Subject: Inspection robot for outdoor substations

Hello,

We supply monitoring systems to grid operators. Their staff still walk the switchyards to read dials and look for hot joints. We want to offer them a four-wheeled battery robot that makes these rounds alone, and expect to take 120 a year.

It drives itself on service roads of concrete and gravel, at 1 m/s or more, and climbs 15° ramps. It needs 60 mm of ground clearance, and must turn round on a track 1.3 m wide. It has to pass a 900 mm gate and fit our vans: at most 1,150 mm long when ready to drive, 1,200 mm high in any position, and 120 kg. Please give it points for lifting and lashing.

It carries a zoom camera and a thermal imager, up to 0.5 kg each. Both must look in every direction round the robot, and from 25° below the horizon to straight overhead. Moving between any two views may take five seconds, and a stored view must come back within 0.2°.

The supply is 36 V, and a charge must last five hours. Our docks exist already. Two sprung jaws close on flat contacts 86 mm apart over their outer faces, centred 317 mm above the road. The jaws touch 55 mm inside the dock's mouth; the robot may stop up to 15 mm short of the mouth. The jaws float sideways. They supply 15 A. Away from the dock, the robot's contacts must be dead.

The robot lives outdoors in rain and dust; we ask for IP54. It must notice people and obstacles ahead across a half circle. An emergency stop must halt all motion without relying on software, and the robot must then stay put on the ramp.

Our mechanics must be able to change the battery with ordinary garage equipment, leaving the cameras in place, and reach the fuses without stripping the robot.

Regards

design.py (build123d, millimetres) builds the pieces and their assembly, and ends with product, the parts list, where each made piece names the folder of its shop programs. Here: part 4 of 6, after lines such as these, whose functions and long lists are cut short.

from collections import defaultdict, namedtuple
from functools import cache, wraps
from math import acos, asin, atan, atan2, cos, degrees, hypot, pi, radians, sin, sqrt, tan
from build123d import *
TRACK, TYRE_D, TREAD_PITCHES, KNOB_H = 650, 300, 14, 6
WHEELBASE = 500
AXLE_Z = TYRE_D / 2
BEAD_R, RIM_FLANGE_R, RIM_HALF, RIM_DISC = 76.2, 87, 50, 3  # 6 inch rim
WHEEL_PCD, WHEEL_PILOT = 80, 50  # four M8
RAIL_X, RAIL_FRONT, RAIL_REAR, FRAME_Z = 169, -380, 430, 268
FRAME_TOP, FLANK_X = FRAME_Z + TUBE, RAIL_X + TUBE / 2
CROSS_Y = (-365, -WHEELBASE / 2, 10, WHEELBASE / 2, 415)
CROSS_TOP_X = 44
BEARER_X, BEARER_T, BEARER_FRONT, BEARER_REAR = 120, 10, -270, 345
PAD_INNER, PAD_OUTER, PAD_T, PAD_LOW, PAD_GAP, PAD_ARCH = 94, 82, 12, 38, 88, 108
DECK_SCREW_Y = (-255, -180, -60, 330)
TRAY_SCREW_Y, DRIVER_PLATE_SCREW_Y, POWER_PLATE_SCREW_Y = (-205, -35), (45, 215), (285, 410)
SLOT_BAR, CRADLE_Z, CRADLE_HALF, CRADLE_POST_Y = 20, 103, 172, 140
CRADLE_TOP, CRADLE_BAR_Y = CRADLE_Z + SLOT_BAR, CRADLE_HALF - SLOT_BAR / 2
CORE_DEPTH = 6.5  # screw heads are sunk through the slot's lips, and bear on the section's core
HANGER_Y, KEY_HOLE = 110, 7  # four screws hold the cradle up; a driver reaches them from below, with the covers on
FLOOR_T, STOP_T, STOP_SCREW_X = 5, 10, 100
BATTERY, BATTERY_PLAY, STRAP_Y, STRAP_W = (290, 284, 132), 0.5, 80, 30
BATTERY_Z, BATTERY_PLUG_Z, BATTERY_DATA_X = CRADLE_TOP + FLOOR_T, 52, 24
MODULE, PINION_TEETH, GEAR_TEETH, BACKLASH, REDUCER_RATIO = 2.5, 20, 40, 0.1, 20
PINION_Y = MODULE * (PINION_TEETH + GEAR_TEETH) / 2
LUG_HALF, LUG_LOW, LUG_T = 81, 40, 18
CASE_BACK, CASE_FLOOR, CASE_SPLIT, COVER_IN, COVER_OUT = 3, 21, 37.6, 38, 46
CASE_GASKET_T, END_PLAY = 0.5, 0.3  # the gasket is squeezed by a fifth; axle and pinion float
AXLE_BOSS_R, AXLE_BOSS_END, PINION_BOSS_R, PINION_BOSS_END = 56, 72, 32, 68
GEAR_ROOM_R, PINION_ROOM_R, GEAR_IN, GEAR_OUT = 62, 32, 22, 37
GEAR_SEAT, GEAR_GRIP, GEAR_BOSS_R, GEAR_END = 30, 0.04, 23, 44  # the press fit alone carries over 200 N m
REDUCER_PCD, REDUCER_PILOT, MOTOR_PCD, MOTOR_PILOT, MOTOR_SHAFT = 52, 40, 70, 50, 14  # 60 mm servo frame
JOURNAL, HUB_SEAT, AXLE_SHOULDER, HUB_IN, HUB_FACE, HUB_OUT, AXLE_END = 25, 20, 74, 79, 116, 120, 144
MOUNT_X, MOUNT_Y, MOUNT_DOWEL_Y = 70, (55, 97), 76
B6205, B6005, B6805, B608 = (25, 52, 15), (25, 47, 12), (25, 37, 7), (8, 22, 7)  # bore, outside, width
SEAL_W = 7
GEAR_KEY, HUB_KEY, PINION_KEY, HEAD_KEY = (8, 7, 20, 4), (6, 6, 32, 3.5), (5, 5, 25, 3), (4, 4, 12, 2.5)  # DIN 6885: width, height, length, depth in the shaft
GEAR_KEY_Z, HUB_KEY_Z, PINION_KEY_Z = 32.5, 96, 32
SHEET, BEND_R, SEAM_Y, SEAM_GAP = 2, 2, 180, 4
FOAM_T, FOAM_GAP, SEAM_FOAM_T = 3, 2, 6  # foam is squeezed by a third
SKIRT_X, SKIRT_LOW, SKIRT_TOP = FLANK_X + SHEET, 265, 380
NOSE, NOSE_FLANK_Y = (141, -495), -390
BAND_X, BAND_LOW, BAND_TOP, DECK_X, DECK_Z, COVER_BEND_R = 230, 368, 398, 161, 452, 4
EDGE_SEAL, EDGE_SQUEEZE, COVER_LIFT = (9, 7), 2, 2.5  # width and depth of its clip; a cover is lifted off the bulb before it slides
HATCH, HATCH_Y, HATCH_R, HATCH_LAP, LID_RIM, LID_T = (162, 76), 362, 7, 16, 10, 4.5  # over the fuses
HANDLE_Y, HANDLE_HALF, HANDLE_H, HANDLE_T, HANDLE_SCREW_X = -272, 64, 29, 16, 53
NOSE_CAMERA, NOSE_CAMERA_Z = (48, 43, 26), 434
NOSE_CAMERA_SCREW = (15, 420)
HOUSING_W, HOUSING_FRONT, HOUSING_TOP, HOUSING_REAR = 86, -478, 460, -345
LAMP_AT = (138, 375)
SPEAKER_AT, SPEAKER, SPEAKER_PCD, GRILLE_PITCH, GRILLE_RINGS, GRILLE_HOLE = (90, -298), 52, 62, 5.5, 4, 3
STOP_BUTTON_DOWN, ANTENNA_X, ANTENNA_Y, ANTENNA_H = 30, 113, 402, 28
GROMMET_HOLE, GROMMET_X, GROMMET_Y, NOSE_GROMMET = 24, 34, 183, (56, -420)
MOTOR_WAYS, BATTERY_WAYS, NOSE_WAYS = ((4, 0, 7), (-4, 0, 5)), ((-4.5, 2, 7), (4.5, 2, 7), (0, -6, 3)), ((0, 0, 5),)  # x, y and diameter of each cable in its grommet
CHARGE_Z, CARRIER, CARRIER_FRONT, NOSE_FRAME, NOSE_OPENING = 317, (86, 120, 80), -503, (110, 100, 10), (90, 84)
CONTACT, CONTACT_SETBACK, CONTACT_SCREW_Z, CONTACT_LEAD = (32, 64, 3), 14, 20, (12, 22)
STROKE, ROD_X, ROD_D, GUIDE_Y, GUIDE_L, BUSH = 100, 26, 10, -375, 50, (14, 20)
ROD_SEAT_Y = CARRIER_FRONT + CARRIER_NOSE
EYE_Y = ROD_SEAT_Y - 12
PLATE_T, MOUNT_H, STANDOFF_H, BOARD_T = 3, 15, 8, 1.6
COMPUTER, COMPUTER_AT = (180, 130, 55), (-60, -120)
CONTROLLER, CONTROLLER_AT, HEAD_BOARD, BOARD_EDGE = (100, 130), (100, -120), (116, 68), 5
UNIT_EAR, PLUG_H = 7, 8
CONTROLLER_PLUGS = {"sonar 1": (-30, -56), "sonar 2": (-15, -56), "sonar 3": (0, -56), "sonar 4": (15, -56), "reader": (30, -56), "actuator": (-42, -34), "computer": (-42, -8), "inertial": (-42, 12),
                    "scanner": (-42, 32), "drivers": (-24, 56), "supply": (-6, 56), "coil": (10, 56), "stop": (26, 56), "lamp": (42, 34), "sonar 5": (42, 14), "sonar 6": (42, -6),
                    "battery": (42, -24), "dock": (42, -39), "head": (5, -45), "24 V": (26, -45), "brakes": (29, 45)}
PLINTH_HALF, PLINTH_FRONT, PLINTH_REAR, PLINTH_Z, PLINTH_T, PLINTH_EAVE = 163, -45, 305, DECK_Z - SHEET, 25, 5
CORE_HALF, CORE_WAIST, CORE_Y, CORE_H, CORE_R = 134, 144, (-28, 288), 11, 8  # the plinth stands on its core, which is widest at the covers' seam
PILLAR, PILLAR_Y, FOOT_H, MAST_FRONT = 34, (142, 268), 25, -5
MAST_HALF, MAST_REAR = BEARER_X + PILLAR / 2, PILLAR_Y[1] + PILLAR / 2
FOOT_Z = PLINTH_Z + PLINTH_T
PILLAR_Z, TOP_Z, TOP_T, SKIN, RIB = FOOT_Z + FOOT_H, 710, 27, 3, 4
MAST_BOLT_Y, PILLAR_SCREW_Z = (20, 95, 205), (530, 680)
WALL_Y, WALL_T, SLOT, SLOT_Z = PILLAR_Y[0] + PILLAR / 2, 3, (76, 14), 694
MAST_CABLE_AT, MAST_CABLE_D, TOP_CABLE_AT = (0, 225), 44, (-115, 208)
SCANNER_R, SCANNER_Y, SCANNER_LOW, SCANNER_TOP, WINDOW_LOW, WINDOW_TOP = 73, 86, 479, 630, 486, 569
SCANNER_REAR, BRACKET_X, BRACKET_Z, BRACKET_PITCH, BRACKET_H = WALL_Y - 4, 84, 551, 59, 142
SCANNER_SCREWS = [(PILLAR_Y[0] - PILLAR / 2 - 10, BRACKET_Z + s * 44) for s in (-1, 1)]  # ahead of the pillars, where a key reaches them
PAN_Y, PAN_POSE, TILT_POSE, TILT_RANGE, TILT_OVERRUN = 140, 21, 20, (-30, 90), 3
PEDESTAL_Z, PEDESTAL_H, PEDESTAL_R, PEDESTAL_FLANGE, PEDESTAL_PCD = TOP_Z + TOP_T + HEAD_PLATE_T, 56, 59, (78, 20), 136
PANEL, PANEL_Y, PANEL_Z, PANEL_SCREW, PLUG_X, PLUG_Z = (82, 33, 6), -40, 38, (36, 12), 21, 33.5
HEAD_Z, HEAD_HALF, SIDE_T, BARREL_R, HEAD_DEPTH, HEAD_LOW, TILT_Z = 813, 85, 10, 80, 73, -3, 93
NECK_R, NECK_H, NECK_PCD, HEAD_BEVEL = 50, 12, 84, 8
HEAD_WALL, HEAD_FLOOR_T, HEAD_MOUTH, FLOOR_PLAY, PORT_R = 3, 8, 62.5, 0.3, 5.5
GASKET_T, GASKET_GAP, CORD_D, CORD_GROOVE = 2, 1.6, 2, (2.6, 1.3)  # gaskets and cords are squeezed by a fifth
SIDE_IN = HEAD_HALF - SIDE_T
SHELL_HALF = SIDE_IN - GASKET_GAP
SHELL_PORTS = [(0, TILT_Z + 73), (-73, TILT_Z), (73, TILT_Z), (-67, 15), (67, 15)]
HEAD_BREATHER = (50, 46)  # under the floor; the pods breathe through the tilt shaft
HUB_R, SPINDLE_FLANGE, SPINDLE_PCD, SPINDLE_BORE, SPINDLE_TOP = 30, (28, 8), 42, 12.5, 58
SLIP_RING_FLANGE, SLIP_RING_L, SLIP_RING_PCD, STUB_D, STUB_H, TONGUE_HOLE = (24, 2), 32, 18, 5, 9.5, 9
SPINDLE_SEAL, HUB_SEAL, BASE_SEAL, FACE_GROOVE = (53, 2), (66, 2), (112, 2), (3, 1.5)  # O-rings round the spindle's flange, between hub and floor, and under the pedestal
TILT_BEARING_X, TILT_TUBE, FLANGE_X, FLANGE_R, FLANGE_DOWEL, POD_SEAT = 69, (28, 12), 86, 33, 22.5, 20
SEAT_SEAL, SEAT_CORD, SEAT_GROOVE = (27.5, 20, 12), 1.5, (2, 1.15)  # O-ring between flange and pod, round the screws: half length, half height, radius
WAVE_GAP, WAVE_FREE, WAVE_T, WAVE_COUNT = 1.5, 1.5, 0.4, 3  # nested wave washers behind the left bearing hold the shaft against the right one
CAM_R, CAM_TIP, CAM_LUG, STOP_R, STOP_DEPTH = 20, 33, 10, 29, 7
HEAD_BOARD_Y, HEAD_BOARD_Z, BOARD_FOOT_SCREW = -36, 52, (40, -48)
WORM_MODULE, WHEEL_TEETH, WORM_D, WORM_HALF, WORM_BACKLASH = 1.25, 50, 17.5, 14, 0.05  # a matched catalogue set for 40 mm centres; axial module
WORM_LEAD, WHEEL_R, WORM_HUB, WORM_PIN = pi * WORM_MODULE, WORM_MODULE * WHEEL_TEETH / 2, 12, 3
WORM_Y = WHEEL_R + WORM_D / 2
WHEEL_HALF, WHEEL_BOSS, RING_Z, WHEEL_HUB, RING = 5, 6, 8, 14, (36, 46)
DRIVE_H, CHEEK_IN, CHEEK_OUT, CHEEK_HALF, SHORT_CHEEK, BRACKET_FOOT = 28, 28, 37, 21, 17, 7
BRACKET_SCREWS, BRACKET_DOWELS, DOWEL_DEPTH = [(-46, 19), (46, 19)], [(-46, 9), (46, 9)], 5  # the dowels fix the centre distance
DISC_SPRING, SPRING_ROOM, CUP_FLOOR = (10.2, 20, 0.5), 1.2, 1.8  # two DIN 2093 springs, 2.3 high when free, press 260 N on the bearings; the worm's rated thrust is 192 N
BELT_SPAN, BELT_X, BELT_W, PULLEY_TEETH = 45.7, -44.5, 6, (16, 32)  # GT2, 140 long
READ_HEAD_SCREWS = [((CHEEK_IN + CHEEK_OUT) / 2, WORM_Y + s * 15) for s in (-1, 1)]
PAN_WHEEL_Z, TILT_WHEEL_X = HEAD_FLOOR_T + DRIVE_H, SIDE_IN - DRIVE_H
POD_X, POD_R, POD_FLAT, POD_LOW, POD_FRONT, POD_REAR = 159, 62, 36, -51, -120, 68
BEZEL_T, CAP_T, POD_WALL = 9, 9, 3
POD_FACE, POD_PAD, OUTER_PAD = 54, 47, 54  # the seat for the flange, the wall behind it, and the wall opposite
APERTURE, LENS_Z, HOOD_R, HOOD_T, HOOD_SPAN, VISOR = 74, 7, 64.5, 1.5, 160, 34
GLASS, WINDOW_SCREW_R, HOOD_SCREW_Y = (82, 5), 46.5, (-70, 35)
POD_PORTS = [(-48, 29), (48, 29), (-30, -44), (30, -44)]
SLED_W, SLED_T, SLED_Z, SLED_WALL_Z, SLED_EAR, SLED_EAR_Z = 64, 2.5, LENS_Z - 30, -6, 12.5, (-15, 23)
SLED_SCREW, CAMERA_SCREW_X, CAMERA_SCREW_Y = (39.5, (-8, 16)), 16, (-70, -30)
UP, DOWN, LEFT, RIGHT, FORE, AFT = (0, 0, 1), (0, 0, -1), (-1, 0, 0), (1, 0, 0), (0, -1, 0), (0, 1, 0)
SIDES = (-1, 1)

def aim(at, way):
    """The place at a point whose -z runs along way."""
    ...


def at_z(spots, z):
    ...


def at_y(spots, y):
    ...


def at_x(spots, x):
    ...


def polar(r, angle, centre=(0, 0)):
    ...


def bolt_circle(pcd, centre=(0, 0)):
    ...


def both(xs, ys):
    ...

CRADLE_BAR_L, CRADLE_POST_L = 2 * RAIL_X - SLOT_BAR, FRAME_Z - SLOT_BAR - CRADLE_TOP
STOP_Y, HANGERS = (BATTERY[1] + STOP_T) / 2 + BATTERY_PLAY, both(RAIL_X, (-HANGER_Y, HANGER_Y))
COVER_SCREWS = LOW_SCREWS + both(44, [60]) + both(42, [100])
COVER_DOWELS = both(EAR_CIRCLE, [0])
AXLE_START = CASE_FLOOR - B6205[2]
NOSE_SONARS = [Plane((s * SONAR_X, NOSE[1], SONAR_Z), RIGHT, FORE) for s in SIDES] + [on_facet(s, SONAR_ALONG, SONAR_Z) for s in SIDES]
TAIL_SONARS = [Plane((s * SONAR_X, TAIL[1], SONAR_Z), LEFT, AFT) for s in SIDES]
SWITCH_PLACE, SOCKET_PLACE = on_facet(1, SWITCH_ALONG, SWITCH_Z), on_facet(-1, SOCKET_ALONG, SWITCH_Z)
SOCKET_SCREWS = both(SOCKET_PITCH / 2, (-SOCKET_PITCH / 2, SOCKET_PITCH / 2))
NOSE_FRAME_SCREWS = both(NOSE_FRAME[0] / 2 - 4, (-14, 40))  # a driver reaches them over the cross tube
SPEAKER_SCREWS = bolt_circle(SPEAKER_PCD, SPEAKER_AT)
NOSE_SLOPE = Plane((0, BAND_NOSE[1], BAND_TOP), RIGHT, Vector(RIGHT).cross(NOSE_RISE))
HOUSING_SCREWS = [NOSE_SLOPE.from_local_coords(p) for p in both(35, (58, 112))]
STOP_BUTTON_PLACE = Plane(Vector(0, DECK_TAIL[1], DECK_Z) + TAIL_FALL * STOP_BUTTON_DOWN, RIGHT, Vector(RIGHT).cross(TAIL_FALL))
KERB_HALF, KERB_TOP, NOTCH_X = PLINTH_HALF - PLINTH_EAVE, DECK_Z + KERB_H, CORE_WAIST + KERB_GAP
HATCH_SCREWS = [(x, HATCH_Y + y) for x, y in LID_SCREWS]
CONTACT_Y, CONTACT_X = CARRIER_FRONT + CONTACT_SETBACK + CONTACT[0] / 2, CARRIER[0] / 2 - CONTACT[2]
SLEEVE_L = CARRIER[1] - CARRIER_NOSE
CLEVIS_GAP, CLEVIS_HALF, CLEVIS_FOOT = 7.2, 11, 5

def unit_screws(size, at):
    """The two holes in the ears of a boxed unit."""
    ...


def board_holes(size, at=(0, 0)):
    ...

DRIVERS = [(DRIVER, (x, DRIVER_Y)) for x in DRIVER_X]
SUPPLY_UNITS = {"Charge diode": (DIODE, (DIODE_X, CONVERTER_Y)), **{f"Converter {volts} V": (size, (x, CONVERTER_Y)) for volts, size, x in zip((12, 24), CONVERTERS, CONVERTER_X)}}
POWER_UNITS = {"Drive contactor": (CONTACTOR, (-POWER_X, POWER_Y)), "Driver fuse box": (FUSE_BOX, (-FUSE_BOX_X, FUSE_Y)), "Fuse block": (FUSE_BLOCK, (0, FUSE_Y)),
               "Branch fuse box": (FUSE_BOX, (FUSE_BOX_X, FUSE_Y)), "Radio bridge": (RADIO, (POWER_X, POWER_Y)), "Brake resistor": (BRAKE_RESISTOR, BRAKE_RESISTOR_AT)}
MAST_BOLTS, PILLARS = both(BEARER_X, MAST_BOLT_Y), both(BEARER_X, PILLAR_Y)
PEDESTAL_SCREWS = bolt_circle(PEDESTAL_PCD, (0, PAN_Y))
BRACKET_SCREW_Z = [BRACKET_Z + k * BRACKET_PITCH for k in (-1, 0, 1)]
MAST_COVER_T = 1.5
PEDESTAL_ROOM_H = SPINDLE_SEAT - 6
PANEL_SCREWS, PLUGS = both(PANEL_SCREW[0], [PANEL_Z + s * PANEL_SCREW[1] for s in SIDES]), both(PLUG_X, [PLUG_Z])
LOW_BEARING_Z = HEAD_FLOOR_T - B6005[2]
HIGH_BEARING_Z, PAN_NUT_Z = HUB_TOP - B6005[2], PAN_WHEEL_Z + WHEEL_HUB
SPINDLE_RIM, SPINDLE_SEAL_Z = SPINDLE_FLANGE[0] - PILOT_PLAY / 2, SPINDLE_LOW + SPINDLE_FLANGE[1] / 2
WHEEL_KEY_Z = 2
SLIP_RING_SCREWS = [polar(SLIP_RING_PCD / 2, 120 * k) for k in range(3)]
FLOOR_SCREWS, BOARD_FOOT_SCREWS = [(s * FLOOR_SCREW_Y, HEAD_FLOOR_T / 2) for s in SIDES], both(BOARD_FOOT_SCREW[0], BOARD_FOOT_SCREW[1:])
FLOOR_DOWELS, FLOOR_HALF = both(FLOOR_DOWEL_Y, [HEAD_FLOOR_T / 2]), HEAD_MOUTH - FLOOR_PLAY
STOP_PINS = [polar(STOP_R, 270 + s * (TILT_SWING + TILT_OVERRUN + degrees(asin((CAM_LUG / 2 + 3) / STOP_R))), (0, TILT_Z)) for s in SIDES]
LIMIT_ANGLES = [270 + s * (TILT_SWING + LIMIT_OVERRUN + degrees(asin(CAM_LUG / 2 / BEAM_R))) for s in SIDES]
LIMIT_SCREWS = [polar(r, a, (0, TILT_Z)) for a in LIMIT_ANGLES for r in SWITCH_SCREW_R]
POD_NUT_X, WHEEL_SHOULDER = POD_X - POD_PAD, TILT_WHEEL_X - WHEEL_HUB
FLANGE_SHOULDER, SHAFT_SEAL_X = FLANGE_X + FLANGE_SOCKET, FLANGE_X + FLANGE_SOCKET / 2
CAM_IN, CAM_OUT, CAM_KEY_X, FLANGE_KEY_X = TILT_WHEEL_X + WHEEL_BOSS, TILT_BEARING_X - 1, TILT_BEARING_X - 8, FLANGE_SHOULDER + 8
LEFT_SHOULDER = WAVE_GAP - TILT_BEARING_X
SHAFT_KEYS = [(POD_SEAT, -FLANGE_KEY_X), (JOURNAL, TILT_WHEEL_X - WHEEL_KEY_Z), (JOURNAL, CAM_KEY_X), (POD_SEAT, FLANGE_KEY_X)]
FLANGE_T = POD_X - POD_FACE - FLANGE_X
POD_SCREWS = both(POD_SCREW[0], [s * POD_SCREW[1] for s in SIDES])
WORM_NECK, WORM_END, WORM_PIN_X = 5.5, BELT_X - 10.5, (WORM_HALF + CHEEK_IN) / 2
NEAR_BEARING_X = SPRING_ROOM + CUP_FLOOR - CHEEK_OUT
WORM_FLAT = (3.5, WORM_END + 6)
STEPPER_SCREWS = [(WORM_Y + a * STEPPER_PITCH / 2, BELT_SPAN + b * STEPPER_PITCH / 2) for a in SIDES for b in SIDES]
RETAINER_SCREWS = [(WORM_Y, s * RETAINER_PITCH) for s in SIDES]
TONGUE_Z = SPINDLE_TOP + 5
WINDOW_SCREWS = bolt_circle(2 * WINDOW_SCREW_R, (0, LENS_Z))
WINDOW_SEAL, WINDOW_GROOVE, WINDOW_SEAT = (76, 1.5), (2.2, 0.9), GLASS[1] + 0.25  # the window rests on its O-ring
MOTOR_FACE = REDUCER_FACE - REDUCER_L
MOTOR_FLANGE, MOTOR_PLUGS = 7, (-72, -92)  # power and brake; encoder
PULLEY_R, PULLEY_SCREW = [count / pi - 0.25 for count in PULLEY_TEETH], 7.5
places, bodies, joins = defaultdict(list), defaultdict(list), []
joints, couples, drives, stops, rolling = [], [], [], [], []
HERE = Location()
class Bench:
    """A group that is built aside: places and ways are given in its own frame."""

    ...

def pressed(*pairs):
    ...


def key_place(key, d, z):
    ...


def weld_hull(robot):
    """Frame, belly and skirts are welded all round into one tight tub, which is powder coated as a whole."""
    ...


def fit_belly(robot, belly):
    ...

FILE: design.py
def fit_cradle(robot):
    cradle, middle = robot.aside(), CRADLE_Z + SLOT_BAR / 2
    cradle.put("Cradle rail", Pos(-RAIL_X, 0, middle) * Rot(0, 0, 180))
    cradle.put_all("Cradle bar", [aim((-CRADLE_BAR_L / 2, s * CRADLE_BAR_Y, middle), LEFT) for s in SIDES], RIGHT, 30)
    cradle.put("Cradle rail", Pos(RAIL_X, 0, middle), RIGHT, 30)
    for s in SIDES:
        cradle.screws("Cap screw M5x30", [(s * (RAIL_X + SLOT_BAR / 2 - CORE_DEPTH), e * CRADLE_BAR_Y, middle) for e in SIDES], (-s, 0, 0), CORE_DEPTH)
        cradle.put_all("Slot nut M5", [Pos(e * RAIL_X, s * STRAP_Y, CRADLE_TOP) for e in SIDES], (0, s, 0), 110)
    posts = both(RAIL_X, (-CRADLE_POST_Y, CRADLE_POST_Y))
    cradle.put_all("Cradle post", [Pos(*p, CRADLE_TOP) for p in posts], UP, 30)
    cradle.screws("Cap screw M5x30", at_z(posts, CRADLE_Z + CORE_DEPTH), UP, CORE_DEPTH)
    floor = cradle.aside()
    floor.put("Battery floor", Pos(0, 0, CRADLE_TOP))
    floor.put_all("Battery stop", [Pos(0, s * STOP_Y, BATTERY_Z) for s in SIDES], UP, 20)
    floor.screws("Cap screw M4x16", at_z(both(STOP_SCREW_X, (-STOP_Y, STOP_Y)), CRADLE_TOP), UP)
    cradle.add(floor, "battery floor", UP, 160)
    cradle.put("Battery", Pos(0, 0, BATTERY_Z), UP, 160)
    for s, name in zip(SIDES, ("front strap", "rear strap")):
        strap = cradle.aside(Pos(0, s * STRAP_Y, BATTERY_Z))
        band = strap.put("Battery strap")
        strap.put("Battery pad", Pos(0, 0, BATTERY[2] + FOAM_GAP), DOWN, 150, join=(band, "glue"))
        cradle.add(strap, name, UP, 160)
    cradle.screws("Cap screw M5x12", at_z(both(RAIL_X, (-STRAP_Y, STRAP_Y)), BATTERY_Z + SHEET), DOWN)
    cradle.put_all("Cradle top rail", [Pos(s * RAIL_X, 0, FRAME_Z - SLOT_BAR / 2) for s in SIDES], UP, 30)
    cradle.screws("Cap screw M5x30", at_z(posts, FRAME_Z - CORE_DEPTH), DOWN, CORE_DEPTH)
    robot.add(cradle, "cradle", path=[[0, 0, -100], [0, 660, 0]])  # with the hull on stands, a trolley jack brings it in under the rear motors and lifts it
    for s in SIDES:
        hangers = [robot.copy("Cap screw M5x25", aim((s * RAIL_X, e * HANGER_Y, FRAME_Z - SLOT_BAR + CORE_DEPTH), UP)) for e in SIDES]
        robot.step(hangers, path=[[0, 0, -40], [s * 50, 0, 0]])


def drive_frame(side, end):
    return Plane((side * FLANK_X, end * WHEELBASE / 2, AXLE_Z), (0, side, 0), (side, 0, 0)).location


def corner_name(side, end):
    return f"{'front' if end < 0 else 'rear'} {'left' if side < 0 else 'right'}"


def fit_drive(robot, side, end, pad):
    name = corner_name(side, end)
    wheel, pinion_body, rotor_body = f"{name} wheel", f"{name} pinion", f"{name} rotor"
    drive, over = robot.aside(drive_frame(side, end)), Pos(0, PINION_Y)
    turned = over * Rot(0, 0, 180 / PINION_TEETH)
    case = drive.put("Gear case")
    reducer = drive.aside()
    parts = [reducer.copy("Reducer case", over), reducer.copy("Reducer output", turned, pinion_body), reducer.copy("Reducer input", over, rotor_body)]
    reducer.step(parts)
    reducer.put("Key 5x5x25", turned * key_place(PINION_KEY, MOTOR_SHAFT, PINION_KEY_Z), polar(1, 180 / PINION_TEETH), 10, pinion_body, (parts[1], "press"))
    drive.add(reducer, f"{name} reducer", DOWN, 60)
    drive.screws("Cap screw M5x12", at_z(bolt_circle(REDUCER_PCD, (0, PINION_Y)), CASE_FLOOR - 5.5), DOWN)
    shaft = drive.aside(body=wheel)
    axle = shaft.put("Axle")
    shaft.put("Key 8x7x20", key_place(GEAR_KEY, GEAR_SEAT, GEAR_KEY_Z), RIGHT, 12, join=(axle, "press"))
    gear = shaft.put("Axle gear", HERE, DOWN, 45, join=(axle, "press"))
    inboard = shaft.bearing(6205, Pos(0, 0, AXLE_START), wheel, "chassis", DOWN, 20)
    outboard = shaft.bearing(6205, Pos(0, 0, COVER_OUT), wheel, "chassis", UP, 110)
    drive.add(shaft, f"{name} axle", UP, 50)
    small = drive.aside(turned, pinion_body)
    pinion = small.put("Pinion")
    support = small.bearing(6005, Pos(0, 0, COVER_OUT), pinion_body, "chassis", UP, 20)
    drive.add(small, f"{name} pinion", UP, 40)
    drive.put_all("Dowel 5x16", [Pos(*p, CASE_SPLIT - 9) for p in COVER_DOWELS], UP, 15, (case, "press"))
    drive.put("Case gasket", Pos(0, 0, CASE_SPLIT), UP, 120)
    cover = drive.put("Gear cover", HERE, UP, 120)
    drive.screws("Black screw M5x20", at_z(COVER_SCREWS, COVER_OUT), DOWN)
    drive.put("Axle seal", Pos(0, 0, AXLE_BOSS_END - SEAL_W), UP, 90, join=(cover, "press"))
    motor_place = over * Pos(0, 0, MOTOR_FACE) * Rot(0, 0, 180 * (side == end))
    motor = drive.unit([("Drive motor", "chassis"), ("Drive rotor", rotor_body)], motor_place, DOWN, 40)
    drive.screws("Cap screw M4x16", at_z(bolt_circle(MOTOR_PCD, (0, PINION_Y)), MOTOR_FACE - MOTOR_FLANGE), UP)
    pressed((inboard[0], axle), (outboard[0], axle), (support[0], pinion))  # the outer rings slide into case and cover
    joins.append([parts[2], motor[1], "clamp"])  # the reducer's own clamp hub
    robot.put_all("Dowel 6x24", [drive.frame * Pos(*p, -PAD_T) for p in both(MOUNT_X, [MOUNT_DOWEL_Y])], (side, 0, 0), 20, (pad, "press"))
    robot.add(drive, f"{name} drive", (side, 0, 0), 200)
    robot.screws("Black screw M8x30", [drive.point(p) for p in at_z(both(MOUNT_X, MOUNT_Y), LUG_T)], (-side, 0, 0))
    for body, y in ((wheel, 0), (pinion_body, PINION_Y), (rotor_body, PINION_Y)):
        drive.hinge(body, "chassis", (0, y, GEAR_IN), (0, 0, side))
    couples.append({"follows": pinion_body, "drive": wheel, "ratio": -GEAR_TEETH / PINION_TEETH, "between": [pinion, gear]})
    couples.append({"follows": rotor_body, "drive": pinion_body, "ratio": REDUCER_RATIO, "between": [parts[2], parts[1]], "unit": True})
    # 0.8 N m at 8.8 A x 40 x 0.9; the driver's limit of 14 A sets the peak
    drives.append({"joint": wheel, "by": motor, "rated": 28, "peak": 45, "speed": 450, "brake": True})
    return axle


def fit_wheel(robot, side, end, axle):
    wheel = robot.aside(drive_frame(side, end), f"{corner_name(side, end)} wheel")
    wheel.put("Thrust collar", HERE, UP, 80)
    wheel.put("Key 6x6x32", key_place(HUB_KEY, HUB_SEAT, HUB_KEY_Z), RIGHT, 10, join=(axle, "press"))
    wheel.put("Wheel hub", HERE, UP, 80)
    wheel.put("Washer M16", Pos(0, 0, HUB_OUT), UP, 30)
    wheel.put("Axle nut M16", Pos(0, 0, HUB_OUT + 3), UP, 30)
    middle = Pos(0, 0, TRACK / 2 - FLANK_X)
    tyre = wheel.copy("Tyre", middle * Rot(0, 180 * (side > 0), 0) * Rot(0, 0, -90))
    wheel.step([wheel.copy("Rim", middle), tyre], UP, 90)
    wheel.screws("Wheel bolt M8x16", at_z(bolt_circle(WHEEL_PCD), HUB_FACE + RIM_DISC), DOWN)
    robot.steps += wheel.steps
    rolling.append([wheel.body, tyre])


def fit_charging_head(robot):
    guide = robot.aside(Pos(0, GUIDE_Y, CHARGE_Z))
    block_copy = guide.put("Guide block")
    for s in SIDES:
        guide.put_all("Guide bush", [aim((e * ROD_X, s * GUIDE_L / 2, 0), (0, s, 0)) for e in SIDES], (0, s, 0), 25, (block_copy, "press"))
    robot.add(guide, "guide", UP, 40)
    robot.screws("Cap screw M5x45", at_z(both(CROSS_TOP_X, CROSS_Y[:1]), CHARGE_Z + 15), DOWN)
    eye = (0, CROSS_Y[1], CHARGE_Z)
    pusher = robot.aside(Pos(eye))
    pusher.put("Actuator clevis")
    actuator = pusher.unit([("Actuator case", "chassis"), ("Actuator rod", "charging head")], Plane((0, 0, 0), RIGHT, FORE), FORE, 30)
    pusher.screws("Cap screw M6x30", [(CLEVIS_HALF, 0, 0)], LEFT)
    pusher.put("Nylon-insert nut M6", aim((-CLEVIS_HALF, 0, 0), RIGHT), LEFT, 12)
    robot.add(pusher, "actuator", AFT, 150)
    robot.screws("Cap screw M5x16", at_z(both(CROSS_TOP_X, CROSS_Y[1:2]), FRAME_TOP + CLEVIS_FOOT), DOWN)
    head = robot.aside(Pos(0, ROD_SEAT_Y, CHARGE_Z), "charging head")
    head.put("Contact carrier")
    head.put_all("Guide rod", [aim((s * ROD_X, 0, 0), FORE) for s in SIDES], AFT, SLEEVE_L + 25)
    for s in SIDES:
        head.put("Charge contact", Plane((s * CONTACT_X, CONTACT_Y - ROD_SEAT_Y, 0), (0, s, 0), (s, 0, 0)), (s, 0, 0), 10)
        head.screws("Sunk screw M4x12", [(s * CARRIER[0] / 2, CONTACT_Y - ROD_SEAT_Y, z * CONTACT_SCREW_Z) for z in SIDES], (-s, 0, 0))
    robot.add(head, "charging head", FORE, 240)
    robot.put("Sunk screw M6x60", Pos(0, EYE_Y, CHARGE_Z + CARRIER[2] / 2), UP, 65, "charging head")
    joints.append({"name": "charging head", "type": "slide", "on": "chassis", "moves": "charging head", "at": [0, GUIDE_Y, CHARGE_Z], "axis": FORE, "range": [0, STROKE]})
    stops.extend({"joint": "charging head", "at": end, "between": actuator[::-1]} for end in (0, STROKE))  # its own end switches stop it just before
    drives.append({"joint": "charging head", "by": actuator, "rated": 150, "peak": 200, "speed": 15})


TRAY_Z = FRAME_TOP + MOUNT_H


def fit_units(plate, sheet, units):
    spots = [p for _, size, at in units for p in unit_screws(size, at)]
    plate.nuts("Clinch nut M4", at_z(spots, 0), UP, sheet)
    for name, size, at in units:
        plate.put(name, Pos(*at, PLATE_T), UP, 20)
    plate.screws("Cap screw M4x8", at_z(spots, PLATE_T + 3), DOWN)


def fit_equipment(robot):
    """The plates go in between the skirts' edge and the bearers."""
    over = SKIRT_TOP + 5
    robot.put("Inertial unit", Pos(0, CROSS_Y[2], FRAME_TOP), UP, 30)
    robot.screws("Cap screw M5x16", at_z(both(CROSS_TOP_X, CROSS_Y[2:3]), FRAME_TOP + 4), DOWN)
    plate = robot.aside(Pos(0, 0, FRAME_TOP))
    fit_units(plate, plate.put("Driver plate"), [("Servo driver", *unit) for unit in DRIVERS] + [(name, *unit) for name, unit in SUPPLY_UNITS.items()])
    robot.add(plate, "drivers", path=[[0, 0, over - FRAME_TOP], [380, 0, 0]])
    plate = robot.aside(Pos(0, 0, FRAME_TOP))
    fit_units(plate, plate.put("Power plate"), [(name, *unit) for name, unit in POWER_UNITS.items()])
    robot.add(plate, "power", path=[[0, 0, over - FRAME_TOP], [0, 220, 0]])
    robot.screws("Button screw M5x16", at_z(both(RAIL_X, DRIVER_PLATE_SCREW_Y + POWER_PLATE_SCREW_Y), FRAME_TOP + PLATE_T), DOWN)
    robot.put_all("Rubber mount", [Pos(*p, FRAME_TOP) for p in both(RAIL_X, TRAY_SCREW_Y)], UP, 15)
    tray, holes = robot.aside(Pos(0, 0, TRAY_Z)), board_holes(CONTROLLER, CONTROLLER_AT)
    sheet = tray.put("Electronics tray")
    tray.put_all("Standoff M3x8", [Pos(*p) for p in holes], DOWN, 12, (sheet, "press"))
    tray.nuts("Clinch nut M4", at_z(unit_screws(COMPUTER, COMPUTER_AT), 0), UP, sheet)
    tray.put("Motion controller", Pos(*CONTROLLER_AT, STANDOFF_H), UP, 20)
    tray.screws("Button screw M3x6", at_z(holes, STANDOFF_H + BOARD_T), DOWN)
    robot.add(tray, "tray", path=[[0, 0, over - TRAY_Z], [380, 0, 0]])
    robot.screws("Button screw M5x8", at_z(both(RAIL_X, TRAY_SCREW_Y), TRAY_Z + PLATE_T), DOWN)
    robot.put("Computer", Pos(*COMPUTER_AT, TRAY_Z + PLATE_T), path=[[0, 0, 40], [-COMPUTER_AT[0], 0, 0], [0, 0, 110]])
    robot.screws("Cap screw M4x8", at_z(unit_screws(COMPUTER, COMPUTER_AT), TRAY_Z + PLATE_T + 3), DOWN)


def fit_through(bench, name, nut, place, length):
    """A unit that goes through the sheet from outside, with its nut behind."""
    bench.put(name, place, place.z_dir, length + 4)
    bench.put(nut, place.location * Pos(0, 0, -SHEET) * Rot(180, 0, 0), -place.z_dir, length)


def fit_skirts(robot, front):
    robot.nuts("Clinch nut M3", [SOCKET_PLACE.from_local_coords((*p, -SHEET)) for p in SOCKET_SCREWS], SOCKET_PLACE.z_dir, front)
    for name in ("Nose wiper", "Nose frame"):
        robot.put(name, Plane((0, NOSE[1], CHARGE_Z), RIGHT, FORE), FORE, 15)
    robot.screws("Button screw M3x8", [(x, NOSE[1] + SHEET, CHARGE_Z + z) for x, z in NOSE_FRAME_SCREWS], FORE)
    for place in NOSE_SONARS + TAIL_SONARS:
        fit_through(robot, "Ultrasonic sensor", "Panel nut M18", place, 24)
    robot.put("Main switch", SWITCH_PLACE, SWITCH_PLACE.z_dir, 25, join=(front, "snap"))
    robot.put("Charge socket", SOCKET_PLACE, SOCKET_PLACE.z_dir, 20)
    robot.screws("Button screw M3x6", [SOCKET_PLACE.from_local_coords((*p, 2.5)) for p in SOCKET_SCREWS], -SOCKET_PLACE.z_dir)


def weld_cover(bench, name, way):
    sheet = bench.put(f"{name} cover")
    plate = bench.put(f"{name} soffit", HERE, DOWN, 30, join=(sheet, "weld"))
    bench.put(f"{name} kerb", HERE, UP, 20, join=(sheet, "weld"))  # all round the notch and the hatch
    for rib in bench.put_all("Seam rib", [Pos(0, SEAM_Y + way * (SEAM_GAP + SHEET) / 2) * Rot(0, 0, turn_by) for turn_by in (0, 180)], (0, -way, 0), 10, (sheet, "weld")):
        joins.append([rib, plate, "weld"])
    return sheet


def fit_covers(robot):
    """They go on last, and come off with mast and head standing; every seal stays on its piece."""
    front, rear, camera, lid = [robot.aside() for _ in range(4)]
    sheet, back = weld_cover(front, "Front", -1), HOUSING_FRONT + NOSE_CAMERA[2] - 1
    housing = camera.put("Camera housing")
    camera.put_all("Insert M4", [aim(p, NOSE_SLOPE.z_dir) for p in HOUSING_SCREWS], -NOSE_SLOPE.z_dir, 10, (housing, "press"))  # melted in
    camera.put("Nose camera", Plane((0, back, NOSE_CAMERA_Z), RIGHT, FORE), FORE, 30)
    camera.screws("Cap screw M3x8", at_y(both(NOSE_CAMERA_SCREW[0], NOSE_CAMERA_SCREW[1:]), back + 3), FORE)
    front.add(camera, "nose camera", NOSE_SLOPE.z_dir, 30)  # camera and housing are bedded in sealant, which isn't drawn
    front.screws("Button screw M4x8", [p - NOSE_SLOPE.z_dir * SHEET for p in HOUSING_SCREWS], NOSE_SLOPE.z_dir)
    front.put("Handle", Plane((0, HANDLE_Y, DECK_Z), RIGHT, FORE), UP, 20)
    front.screws("Button screw M5x8", at_z(both(HANDLE_SCREW_X, [HANDLE_Y]), DECK_Z - SHEET), UP)
    front.put("Speaker", Pos(*SPEAKER_AT, DECK_Z - SHEET), DOWN, 30)
    front.screws("Button screw M3x6", at_z(SPEAKER_SCREWS, DECK_Z), DOWN)
    front.put_all("Cover seal", [Pos(0, SEAM_Y + (SEAM_FOAM_T - SEAM_GAP) / 2) * Rot(0, 0, turn_by) for turn_by in (0, 180)], AFT, 10, (sheet, "glue"))
    weld_cover(rear, "Rear", 1)
    fit_through(rear, "Status lamp", "Panel nut M22", Plane((*LAMP_AT, DECK_Z)), 22)
    fit_through(rear, "Stop button", "Panel nut M22", STOP_BUTTON_PLACE, 40)
    for spot in both(ANTENNA_X, [ANTENNA_Y]):
        fit_through(rear, "Antenna", "Thin nut M12", Plane((*spot, DECK_Z)), 14)
    robot.add(rear, "rear cover", path=[[0, 0, COVER_LIFT], [0, 180, 0], [0, 0, 100]])
    robot.add(front, "front cover", path=[[0, 0, COVER_LIFT], [0, -240, 0], [0, 0, 100]])
    robot.screws("Button screw M5x10", at_z(both(BEARER_X, DECK_SCREW_Y), DECK_Z), DOWN)
    plate = lid.put("Hatch lid", Pos(0, HATCH_Y, KERB_TOP))
    lid.put("Hatch gasket", Pos(0, HATCH_Y, KERB_TOP + FOAM_GAP), DOWN, 10, join=(plate, "glue"))
    robot.add(lid, "hatch", UP, 30)
    robot.screws("Button screw M4x10", at_z(HATCH_SCREWS, KERB_TOP + LID_T), DOWN)
    robot.put("Mast cover", HERE, path=[[0, 10, 0], [0, 0, 25], [0, 140, 0]])
    robot.screws("Button screw M4x8", at_y(both(BEARER_X, PILLAR_SCREW_Z), MAST_REAR + MAST_COVER_T), FORE)


def fit_mast(robot):
    mast = robot.aside()
    plinth = mast.put("Mast plinth", Pos(0, 0, PLINTH_Z))
    mast.put("Plinth gasket", Pos(0, 0, PLINTH_Z + CORE_H / 2), join=(plinth, "glue"), in_place="wound")  # stuck on once round the core, its ends butted
    mast.put("Plinth grommet", Pos(*MAST_CABLE_AT, FOOT_Z - SKIN), UP, 10, join=(plinth, "snap"))
    mast.put_all("Foot rail", [Pos(s * BEARER_X, 0, FOOT_Z) for s in SIDES], UP, 20)
    for y in PILLAR_Y:
        mast.put_all("Mast pillar", [Pos(s * BEARER_X, y, PILLAR_Z) for s in SIDES], UP, 20)
        mast.screws("Cap screw M6x55", at_z(both(BEARER_X, [y]), PLINTH_Z + CORE_H), UP)
        if y < WALL_Y:
            back = mast.aside()
            wall = back.put("Mast wall")
            back.nuts("Clinch nut M4", at_y(both(BRACKET_X, BRACKET_SCREW_Z), WALL_Y + WALL_T), FORE, wall)
            mast.add(back, "mast wall", AFT, 20)
            mast.screws("Button screw M4x8", at_y(both(BEARER_X, PILLAR_SCREW_Z), WALL_Y + WALL_T), FORE)
            mast.put("Slot grommet", Plane((0, WALL_Y + WALL_T, SLOT_Z), RIGHT, FORE), FORE, 10, join=(wall, "snap"))
    robot.add(mast, "mast", UP, 30)
    robot.screws("Cap screw M6x50", at_z(MAST_BOLTS, PILLAR_Z - 9), DOWN)
    scanner = robot.aside()
    scanner.unit([("Scanner body", None), ("Scanner window", None), ("Scanner plug", None)], Pos(0, SCANNER_Y), None, 0)
    for s in SIDES:
        scanner.put("Scanner bracket", Pos(s * SCANNER_R, WALL_Y, BRACKET_Z) * Rot(0, 180 * (s < 0), 0), (s, 0, 0), 10)
        scanner.screws("Button screw M6x10", at_x(SCANNER_SCREWS, s * (SCANNER_R + SHEET)), (-s, 0, 0))
    robot.add(scanner, "scanner", FORE, 220)
    robot.screws("Button screw M4x8", at_y(both(BRACKET_X, BRACKET_SCREW_Z), WALL_Y - SHEET), AFT)
    top = robot.put("Mast top", Pos(0, 0, TOP_Z), UP, 30)
    robot.screws("Cap screw M6x35", at_z(PILLARS, TOP_Z + TOP_T - 7), DOWN)
    robot.put("Top grommet", Pos(*TOP_CABLE_AT, TOP_Z + TOP_T - SKIN), UP, 10, join=(top, "snap"))


def worm_wheel_group(bench, at, body):
    group = bench.aside(at, body)
    wheel = group.put("Worm wheel")
    group.put("Encoder ring", Pos(0, 0, RING_Z), UP, 10, join=(wheel, "glue"))
    return group, wheel


def fit_worm_drive(bench, frame, axis, wheel, wheel_angle, ratio, speed):
    """The worm, its bracket, belt and stepper; frame is that of the wheel, whose keyway stands at wheel_angle."""
    worm_body, rotor_body, drive = f"{axis} worm", f"{axis} rotor", bench.aside(frame, "head")
    bracket = drive.put("Worm bracket")
    in_mesh = (wheel_angle - 90) * WHEEL_TEETH % 360
    line = Plane((0, WORM_Y, 0), FORE, RIGHT).location * Rot(0, 0, in_mesh)
    shaft = drive.aside(line, worm_body)
    core = shaft.put("Worm shaft")
    worm = shaft.put("Worm", HERE, UP, 55, join=(core, "press"))
    shaft.put(f"Dowel {WORM_PIN}x{WORM_HUB}", aim((-WORM_HUB / 2, 0, WORM_PIN_X), LEFT), RIGHT, 15, join=(core, "press"))
    for z, way in ((NEAR_BEARING_X, DOWN), (CHEEK_IN, UP)):
        pressed((shaft.bearing(608, Pos(0, 0, z), worm_body, "head", way, 32)[0], core))
    drive.add(shaft, f"{axis} worm", LEFT, 80)
    drive.put("Spring cup", line * Pos(0, 0, -CHEEK_OUT), LEFT, 25)
    for facing in (0, 180):
        drive.put("Disc spring", line * Pos(0, 0, SPRING_ROOM / 2 - CHEEK_OUT) * Rot(facing, 0, 0), LEFT, 25)
    drive.put("Bearing retainer", Plane((-CHEEK_OUT, WORM_Y, 0), FORE, LEFT), LEFT, 25)
    drive.screws("Cap screw M3x8", at_x(RETAINER_SCREWS, -CHEEK_OUT - SHEET), RIGHT)
    end = drive.aside(line * Pos(0, 0, BELT_X), worm_body)
    large = end.put("Worm pulley", HERE, DOWN, 20)
    end.screws("Set screw M3x4", [(WORM_FLAT[0] + 4, 0, -PULLEY_SCREW)], LEFT)
    drive.steps += end.steps
    motor = drive.aside(Plane((-CHEEK_IN, WORM_Y, BELT_SPAN), AFT, LEFT), rotor_body)
    stepper = motor.unit([("Stepper", "head"), ("Stepper rotor", rotor_body)], HERE, None, 0)
    small = motor.put("Motor pulley", Pos(0, 0, -CHEEK_IN - BELT_X), UP, 20)
    motor.screws("Set screw M3x4", [(6, 0, -CHEEK_IN - BELT_X - PULLEY_SCREW)], LEFT)
    drive.add(motor, f"{axis} stepper", RIGHT, 30)
    belt = drive.put("Toothed belt", Plane((BELT_X, WORM_Y, 0), AFT, RIGHT), in_place="threaded")  # an endless belt, slipped on before the stepper's pilot enters its hole
    drive.screws("Cap screw M3x10", at_x(STEPPER_SCREWS, 3 - CHEEK_OUT), RIGHT)
    drive.put("Encoder head", HERE, UP, 20)
    drive.screws("Cap screw M3x8", at_z(READ_HEAD_SCREWS, SHORT_CHEEK + 3), DOWN)
    local = Bench(Location(frame))
    bench.add(drive, f"{axis} drive", path=[bench.way(local.way(move)) for move in ((0, 5, 0), (0, 0, 2), (0, 65, 0))])  # it is set down beside the wheel, and pushed into mesh
    bench.put_all("Dowel 4x12", [local.frame * Pos(*p, -DRIVE_H - DOWEL_DEPTH) for p in BRACKET_DOWELS], local.way(UP), 15, (bracket, "press"))
    bench.screws("Cap screw M4x12", [local.point(p) for p in at_z(BRACKET_SCREWS, BRACKET_FOOT - DRIVE_H)], local.way(DOWN))
    drive.hinge(worm_body, "head", (0, WORM_Y, 0), RIGHT)
    drive.hinge(rotor_body, "head", (0, WORM_Y, BELT_SPAN), RIGHT)
    couples.append({"follows": worm_body, "drive": axis, "ratio": ratio, "between": [worm, wheel]})
    couples.append({"follows": rotor_body, "drive": worm_body, "between": [small, large], "belt": belt})
    # 0.4 N m holding, 0.15 at speed, x 100 x 0.4; the worm locks itself
    drives.append({"joint": axis, "by": stepper, "rated": 6, "peak": 12, "speed": speed})


PAN = Pos(0, PAN_Y, HEAD_Z)
HEAD = PAN * Rot(0, 0, PAN_POSE)
TILT = Pos(0, 0, TILT_Z) * Rot(-TILT_POSE, 0, 0)
SHAFT = TILT * Plane((0, 0, 0), UP, RIGHT).location
SIDE_SCREW_X = HEAD_HALF - 4.5


PANEL_FACE = PANEL_Y - 0.8 * CASE_GASKET_T - PANEL[2]
PLUG_KINDS = {"Supply": "8 poles, A-coded", "Data": "4 poles, D-coded"}


def fit_socket_panel(bench):
    """It closes the pedestal once the slip ring's leads are wired to its sockets."""
    low = PEDESTAL_Z - HEAD_Z
    panel, spots = bench.aside(Plane((0, PANEL_FACE + PANEL[2], low), RIGHT, FORE)), [Pos(*p, PANEL[2]) for p in PLUGS]
    panel.put("Socket panel")
    for kind, at in zip(PLUG_KINDS, spots):
        panel.put(f"{kind} socket", at, UP, 12)
    bench.put("Panel gasket", Plane((0, PANEL_Y, low), RIGHT, FORE), FORE, 15)
    bench.add(panel, "socket panel", FORE, 15)
    bench.screws("Button screw M3x12", [(x, PANEL_FACE, low + z) for x, z in PANEL_SCREWS], AFT)
    for kind, (x, z) in zip(PLUG_KINDS, PLUGS):
        bench.put(f"{kind} plug", aim((x, PANEL_FACE, low + z), AFT), FORE, 15)

def fit_pan_axis(robot):
    robot.put("Head plate", Pos(0, PAN_Y, TOP_Z + TOP_T), UP, 20)
    base = robot.aside(Pos(0, PAN_Y, PEDESTAL_Z))
    base.put("Pedestal")
    post = base.aside(Pos(0, 0, HEAD_Z - PEDESTAL_Z))
    spindle = post.put("Pan spindle")
    post.put("Spindle seal", Pos(0, 0, SPINDLE_SEAL_Z), DOWN, 10)
    base.add(post, "spindle", UP, 20)
    base.screws("Cap screw M4x12", at_z(bolt_circle(SPINDLE_PCD), PEDESTAL_ROOM_H), UP)
    base.put("Base seal", Pos(0, 0, FACE_GROOVE[1] / 2), DOWN, 10)
    robot.add(base, "pedestal", UP, 20)
    robot.screws("Black screw M6x40", at_z(PEDESTAL_SCREWS, PEDESTAL_Z + PEDESTAL_FLANGE[1]), DOWN)
    head, fixed, floor = robot.aside(HEAD, "head"), robot.aside(PAN), robot.aside(HEAD, "head")
    hub = floor.put("Pan hub")
    low = floor.bearing(6005, Pos(0, 0, LOW_BEARING_Z), "chassis", "head", DOWN, 25)
    floor.put("Pan seal", Pos(0, 0, SEAL_W - NECK_H) * Rot(180, 0, 0), DOWN, 12, join=(hub, "press"))
    floor.put("Bearing spacer", Pos(0, 0, HEAD_FLOOR_T), UP, 30, "chassis")
    high = floor.bearing(6005, Pos(0, 0, HIGH_BEARING_Z), "chassis", "head", UP, 20)
    deck = floor.aside()
    plate = deck.put("Head floor")
    deck.put("Breather vent", aim((*HEAD_BREATHER, 0), UP), DOWN, 12)
    deck.put("Hub seal", Pos(0, 0, FACE_GROOVE[1] / 2), DOWN, 10)
    floor.add(deck, "floor plate", UP, 40)
    floor.screws("Cap screw M4x12", at_z(bolt_circle(NECK_PCD), 6 - NECK_H), UP)
    for s in SIDES:
        floor.put_all("Dowel 4x12", [aim(p, (-s, 0, 0)) for p in at_x(FLOOR_DOWELS, s * (SHELL_HALF - 6))], (s, 0, 0), 12, (plate, "press"))
    pressed((low[0], spindle), (low[1], hub), (high[0], spindle), (high[1], hub))
    robot.add(floor, "head floor", UP, 80)
    fixed.put("Key 4x4x12", key_place(HEAD_KEY, JOURNAL, PAN_WHEEL_Z + WHEEL_KEY_Z), RIGHT, 8, join=(spindle, "press"))
    group, wheel = worm_wheel_group(fixed, Pos(0, 0, PAN_WHEEL_Z), "chassis")
    fixed.add(group, "pan wheel", UP, 40)
    fixed.put("Lock nut KM5", Pos(0, 0, PAN_NUT_Z), UP, 15)
    ring = fixed.unit([("Slip ring case", "chassis"), ("Slip ring rotor", "head")], Pos(0, 0, SPINDLE_TOP), UP, 40)
    fixed.screws("Button screw M2.5x6", at_z(SLIP_RING_SCREWS, SPINDLE_TOP + SLIP_RING_FLANGE[1]), DOWN)
    fit_socket_panel(fixed)
    fit_worm_drive(head, Pos(0, 0, PAN_WHEEL_Z), "pan", wheel, -PAN_POSE, -WHEEL_TEETH, 60)
    holder, holes = head.aside(), board_holes(HEAD_BOARD, (0, HEAD_BOARD_Z))
    bracket = holder.put("Board bracket")
    holder.put_all("Standoff M3x8", [aim(p, AFT) for p in at_y(holes, HEAD_BOARD_Y)], AFT, 12, (bracket, "press"))
    bush = holder.put("Slip ring bush", Pos(0, 0, TONGUE_Z), UP, 10, join=(bracket, "snap"))
    head.add(holder, "board bracket", UP, 100)
    head.screws("Cap screw M4x8", at_z(BOARD_FOOT_SCREWS, HEAD_FLOOR_T + SHEET), DOWN)
    head.put("Head board", Plane((0, HEAD_BOARD_Y - STANDOFF_H, HEAD_BOARD_Z), RIGHT, FORE), FORE, 30)
    head.screws("Button screw M3x6", at_y(holes, HEAD_BOARD_Y - STANDOFF_H - BOARD_T), AFT)
    pressed((ring[1], bush))
    joints.append({"name": "pan", "type": "hinge", "on": "chassis", "moves": "head", "at": head.point((0, 0, HEAD_FLOOR_T)), "axis": UP})
    robot.steps += fixed.steps + head.steps


def head_side(bench, s):
    """A side plate with its gasket."""
    side = bench.aside(Plane((s * SIDE_IN, 0, 0), (0, s, 0), (s, 0, 0)))
    plate = side.put("Head side")
    side.put("Head gasket", Pos(0, 0, -GASKET_T), DOWN, 15)
    return side, plate


def fit_tilt_axis(robot):
    head = robot.aside(HEAD, "head")
    side, plate = head_side(head, 1)
    side.put_all("Dowel 6x20", [Pos(*p, STOP_DEPTH - 20) for p in STOP_PINS], DOWN, 12, (plate, "press"))
    side.put_all("Limit switch", [Pos(0, TILT_Z) * Rot(0, 0, a) for a in LIMIT_ANGLES], DOWN, 20)
    side.screws("Cap screw M3x8", at_z(LIMIT_SCREWS, -3), UP)
    shaft = head.aside(SHAFT, "pods")
    tube = shaft.put("Tilt shaft")
    shaft.put_all("Key 4x4x12", [key_place(HEAD_KEY, *k) for k in SHAFT_KEYS[1:3]], RIGHT, 8, (tube, "press"))
    group, wheel = worm_wheel_group(shaft, Pos(0, 0, TILT_WHEEL_X) * Rot(180, 0, 0), "pods")
    shaft.add(group, "tilt wheel", UP, 90)
    shaft.put("Tilt cam", Pos(0, 0, CAM_IN), UP, 70)
    for x, way in ((TILT_BEARING_X, UP), (LEFT_SHOULDER - B6805[2], DOWN)):  # pressed home by their inner rings; the outer rings slide into the sides
        pressed((shaft.bearing(6805, Pos(0, 0, x), "pods", "head", way, 55)[0], tube))
    side.add(shaft, "tilt shaft", DOWN, 60)
    right = head.aside()
    right.steps = side.steps
    fit_worm_drive(right, Plane((TILT_WHEEL_X, 0, TILT_Z), FORE, LEFT), "tilt", wheel, 90 + TILT_POSE, WHEEL_TEETH, 30)
    head.add(right, "tilt side", RIGHT, 220)
    head.screws("Cap screw M4x16", at_x(FLOOR_SCREWS, SIDE_SCREW_X), LEFT)
    shell, cord_y = head.aside(), HEAD_MOUTH + (CORD_GROOVE[1] - FLOOR_PLAY) / 2
    skin = shell.put("Head shell")
    for s in SIDES:
        shell.put("Floor seal", Pos(0, s * cord_y, HEAD_FLOOR_T / 2), (0, -s, 0), 10, join=(skin, "glue"))
    head.add(shell, "head shell", path=[head.way((-5, 0, 0)), [0, 0, 190]])  # it comes down clear of the gasket, and meets it face on
    second, second_plate = head_side(head, -1)
    for k in range(WAVE_COUNT):
        second.put("Wave washer", Pos(0, TILT_Z, TILT_BEARING_X + B6805[2] - SIDE_IN - WAVE_GAP / 2 + ((WAVE_COUNT - 1) / 2 - k) * WAVE_T), DOWN, 15)
    head.add(second, "second side", LEFT, 60)
    head.screws("Cap screw M4x16", at_x(FLOOR_SCREWS, -SIDE_SCREW_X), RIGHT)
    for s, holder in zip(SIDES, (second_plate, plate)):
        head.screws("Cap screw M4x16", at_x(SHELL_PORTS, s * SIDE_SCREW_X), (-s, 0, 0))
        head.put("Tilt seal", aim((s * (HEAD_HALF - SEAL_W), 0, TILT_Z), (-s, 0, 0)), (s, 0, 0), 45, join=(holder, "press"))
    joints.append({"name": "tilt", "type": "hinge", "on": "head", "moves": "pods", "at": head.point((0, 0, TILT_Z)), "axis": head.way(LEFT), "range": [a - TILT_POSE for a in TILT_RANGE]})
    robot.steps += head.steps
    return tube


def fit_pod(robot, s, shaft):
    hand = "Left" if s < 0 else "Right"
    end = robot.aside(HEAD * SHAFT * Rot(180 * (s < 0), 0, 0), "pods")
    end.put("Key 4x4x12", key_place(HEAD_KEY, POD_SEAT, FLANGE_KEY_X), RIGHT, 8, join=(shaft, "press"))
    end.put("Shaft seal", Pos(0, 0, SHAFT_SEAL_X), UP, 35)
    flange = end.put("Pod flange", Pos(0, 0, FLANGE_X), UP, 40)
    end.put_all("Dowel 4x14", [Pos(0, e * FLANGE_DOWEL, FLANGE_X + FLANGE_T - 7) for e in SIDES], UP, 12, (flange, "press"))
    end.put("Lock nut KM4", Pos(0, 0, POD_NUT_X), UP, 12)
    pod = robot.aside(HEAD * TILT * Pos(s * POD_X, 0, 0), "pods")
    shell = pod.aside()
    tube = shell.put(f"{hand} pod tube")
    shell.put("Seat seal", Plane.YZ.offset(s * (SEAT_GROOVE[1] / 2 - POD_FACE)), (-s, 0, 0), 15)
    pod.add(shell, f"{hand.lower()} tube", (s, 0, 0), 30)
    pod.screws("Cap screw M5x16", at_x(POD_SCREWS, -s * POD_PAD), (-s, 0, 0), 2 * POD_R)
    pod.put_all("Blanking plug", [aim(p, (-s, 0, 0)) for p in at_x(POD_SCREWS, s * (OUTER_PAD + 6))], (s, 0, 0), 12, (tube, "press"))
    face = pod.aside(Plane((0, POD_FRONT + BEZEL_T, 0), RIGHT, FORE))
    face.put("Pod bezel")
    face.put("Window seal", Pos(0, LENS_Z, (GLASS[1] + WINDOW_SEAT + WINDOW_GROOVE[1]) / 2), DOWN, 12)
    face.put("Glass window" if s < 0 else "Germanium window", Pos(0, LENS_Z), DOWN, 12)
    face.put("Window ring", HERE, DOWN, 10)
    face.screws("Button screw M3x6", at_z(WINDOW_SCREWS, -SHEET), UP)
    face.put("Pod gasket", Pos(0, 0, -GASKET_T), DOWN, 10)
    pod.add(face, f"{hand.lower()} bezel", FORE, 20)
    pod.screws("White screw M4x20", at_y(POD_PORTS, POD_FRONT), AFT)
    back, rear_face = pod.aside(), Plane((0, POD_REAR - CAP_T, 0), LEFT, AFT)
    back.put("Pod cap", rear_face)
    back.put("Pod gasket", rear_face.offset(-GASKET_T), FORE, 10)
    back.put("Camera sled", HERE, FORE, 10)
    back.screws("Cap screw M3x8", at_y(both(*SLED_SCREW), POD_REAR - CAP_T - SLED_T), AFT)
    back.put("Zoom camera" if s < 0 else "Thermal camera", HERE, UP, 20)
    back.screws("Cap screw M3x8", at_z(both(CAMERA_SCREW_X, CAMERA_SCREW_Y), SLED_Z - SLED_T), UP)
    pod.add(back, f"{hand.lower()} camera", AFT, 180)
    pod.screws("White screw M4x20", at_y(POD_PORTS, POD_REAR), FORE)
    pod.put(f"{hand} hood", HERE, UP, 70)
    pod.screws("Button screw M4x8", [(0, y, HOOD_R + HOOD_T) for y in HOOD_SCREW_Y], DOWN)
    robot.steps += end.steps + pod.steps


def build():
    robot = Bench()
    belly, pads, skirts = weld_hull(robot)
    fit_belly(robot, belly)
    fit_skirts(robot, skirts[0])
    axles = {corner: fit_drive(robot, *corner, pad) for corner, pad in pads.items()}
    fit_cradle(robot)
    fit_charging_head(robot)
    fit_equipment(robot)
    seal = robot.put("Edge seal", Pos(0, 0, SKIRT_TOP), UP, 90)  # its clip is notched at the corners, and its ends are bonded
    joins.extend([seal, sheet, "clamp"] for sheet in skirts)
    fit_mast(robot)
    fit_pan_axis(robot)
    shaft = fit_tilt_axis(robot)
    for s in SIDES:
        fit_pod(robot, s, shaft)
    fit_covers(robot)
    for corner, axle in axles.items():
        fit_wheel(robot, *corner, axle)
    return robot.steps


# ---------------------------------------------------------------- cables

# Ties hold the looms to posts, bearers and plates, and leads to the covers have plugs; neither is drawn
RED, BLUE, GREY = "#a3201c rubber", "#27509b rubber", "#77797d rubber"


def run(corners, most, body="chassis", frame=HERE):
    """Points with their directions along straight runs between corners, each bent as widely as there is room, up to the radius most."""
    points = [(frame * Pos(Vector(p))).position for p in corners]
    legs = [b - a for a, b in zip(points, points[1:])]
    ways = [leg.normalized() for leg in legs]
    swings = [0, *[tan(radians(a.get_angle(b)) / 2) for a, b in zip(ways, ways[1:])], 0]
    marks = [(points[0], ways[0])]
    for k, (p, a, b) in enumerate(zip(points[1:], ways, ways[1:]), 1):
        if swings[k] < 1e-4:
            marks.append((p, a))
            continue
        r = min(most, legs[k - 1].length / (swings[k - 1] + swings[k]), legs[k].length / (swings[k] + swings[k + 1]))
        marks += [(p - a * r * swings[k], a), (p + (b - a).normalized() * r * (hypot(1, swings[k]) - 1), (a + b).normalized()), (p + b * r * swings[k], b)]
    marks.append((points[-1], ways[-1]))
    apart = [mark for mark, after in zip(marks, marks[1:]) if (mark[0] - after[0]).length > 1 or mark is marks[0]] + marks[-1:]
    return [[body, [round(v, 2) for v in p], [round(v, 4) for v in way]] for p, way in apart]


def cable(d, corners, finish="black rubber", bend=4, **where):
    return {"d": d, "finish": finish, "through": run(corners, bend * d, **where)}


def across_joint(d, finish, *runs):
    """A cable that hangs free between its runs (corners, body, frame)."""
    return {"d": d, "finish": finish, "through": [mark for corners, *where in runs for mark in run(corners, 4 * d, *where)]}


def arch(a, z, *rest):
    """Up from a to height z, along through (x, y) corners, and down to the last point."""
    return [a, *at_z([tuple(p)[:2] for p in (a, *rest)], z), rest[-1]]


def plug(unit, end, across_by, floor=FRAME_TOP):
    """A place on the front (-1) or rear (1) plug strip of a boxed unit."""
    size, at = unit
    return (at[0] + across_by, at[1] + end * (size[1] / 2 - 10), floor + PLATE_T + size[2] + PLUG_H)


def board_plug(name):
    return (*[a + b for a, b in zip(CONTROLLER_AT, CONTROLLER_PLUGS[name])], TRAY_Z + STANDOFF_H + BOARD_T)


def computer_plug(end, across_by):
    return plug((COMPUTER, COMPUTER_AT), end, across_by, TRAY_Z)


BREAKER, DRIVE_FUSES, FUSES, BRANCHES, BRIDGE, RESISTOR = POWER_UNITS.values()
BLOCKER, LOW_RAIL, HIGH_RAIL = SUPPLY_UNITS.values()


def from_battery(way, z, *rest, aside=0):
    x, y, low = way[0], GROMMET_Y + way[1], BATTERY_Z + BATTERY_PLUG_Z
    bend = [(aside, y, low), (x, y, low + 2 * aside)] if aside else [(x, y, low)]
    return [(bend[0][0], BATTERY[1] / 2 + 12, low), *bend[:-1], *arch(bend[-1], z, *rest)]


def supply_cables():
    def from_contact(s, lane):
        """Brazed to the contact's back; its loop unrolls as the head runs out."""
        y, z, end = CONTACT_Y + CONTACT_LEAD[0], CHARGE_Z + CONTACT_LEAD[1], plug(BLOCKER, -1, s * 4 - 7)
        lead = [(s * CONTACT_X, y, z), (s * ROD_X, y, z), (s * ROD_X, CROSS_Y[1] - 20, z)]
        home = [(s * 84, -370, z), (s * 84, -400, z), (s * 84, -400, lane), (end[0], -280 - 16 * (s < 0), lane), (*end[:2], lane), end]
        return across_joint(4, RED if s > 0 else "black rubber", (lead, "charging head"), (home,))

    socket, switch, poles = SOCKET_PLACE.from_local_coords, SWITCH_PLACE.from_local_coords, (RED, "black rubber")
    return [
        *[cable(7, from_battery(way, 372, plug(FUSES, -1, way[0])), finish) for way, finish in zip(BATTERY_WAYS, poles)],
        *[cable(7, arch(plug(FUSES, 1, 9 * k - 4.5), 392 + 10 * k, plug(BREAKER, 1, -4.5 - 9 * k)), finish) for k, finish in enumerate(poles)],
        *[cable(7, arch(plug(BREAKER, 1, 13.5 - 9 * k), 372 + 10 * k, plug(DRIVE_FUSES, 1, 9 * k - 2)), finish) for k, finish in enumerate(poles)],
        *[cable(7, arch(plug(DRIVE_FUSES, -1, 8 * k - 12), 384, plug(unit, 1, aside))) for k, (unit, aside) in enumerate(zip(DRIVERS, (18, 0, 0, -18)))],
        *[cable(3, arch(plug(RESISTOR, 1, 4.5 * k - 65), 355, (4.5 * k - 81.5, 325), (4.5 * k - 81.5, 352), plug(DRIVE_FUSES, 1, 4.5 * k - 14)), finish) for k, finish in enumerate(poles)],
        cable(5, arch(plug(FUSES, -1, 12), 393, plug(LOW_RAIL, 1, 12))),
        cable(5, arch(plug(FUSES, -1, 20), 364, plug(HIGH_RAIL, 1, -34))),
        cable(6, arch(plug(HIGH_RAIL, 1, -22), 372, plug(BRANCHES, -1, -12))),
        cable(4, arch(plug(BRANCHES, 1, 8), 356, plug(BRIDGE, 1, -14))),
        cable(5, arch(plug(BRANCHES, -1, -4), 404, (47, -20), computer_plug(1, 76))),
        cable(5, arch(plug(BRANCHES, -1, 12), 404, (100, -70), board_plug("24 V"))),
        cable(5, arch(plug(LOW_RAIL, -1, 8), 411, (-78, -22), (94, -22), board_plug("supply"))),
        cable(3, [switch((0, 0, -20)), *arch(switch((0, 0, -36)), 394, (77, -300), plug(HIGH_RAIL, -1, -26))]),
        cable(6, [socket((0, 0, -16)), *arch(socket((0, 0, -46)), 402, (-97, -300), (-97, 250), plug(FUSES, -1, -13))]),
        cable(1.5, [socket(p) for p in ((0, -14, 17), (0, -52, 17), (8, -52, 5), (8, -16.5, 1.5))], "steel"),  # the cap's tether
        cable(6, arch(plug(BLOCKER, 1, -5), 366, (-146, 282), plug(FUSES, -1, -21))),
        cable(3, arch(plug(HIGH_RAIL, 1, -8), 354, (88, 228), (-84, 228), plug(LOW_RAIL, 1, -8))),
        from_contact(-1, 384), from_contact(1, 390),
    ]
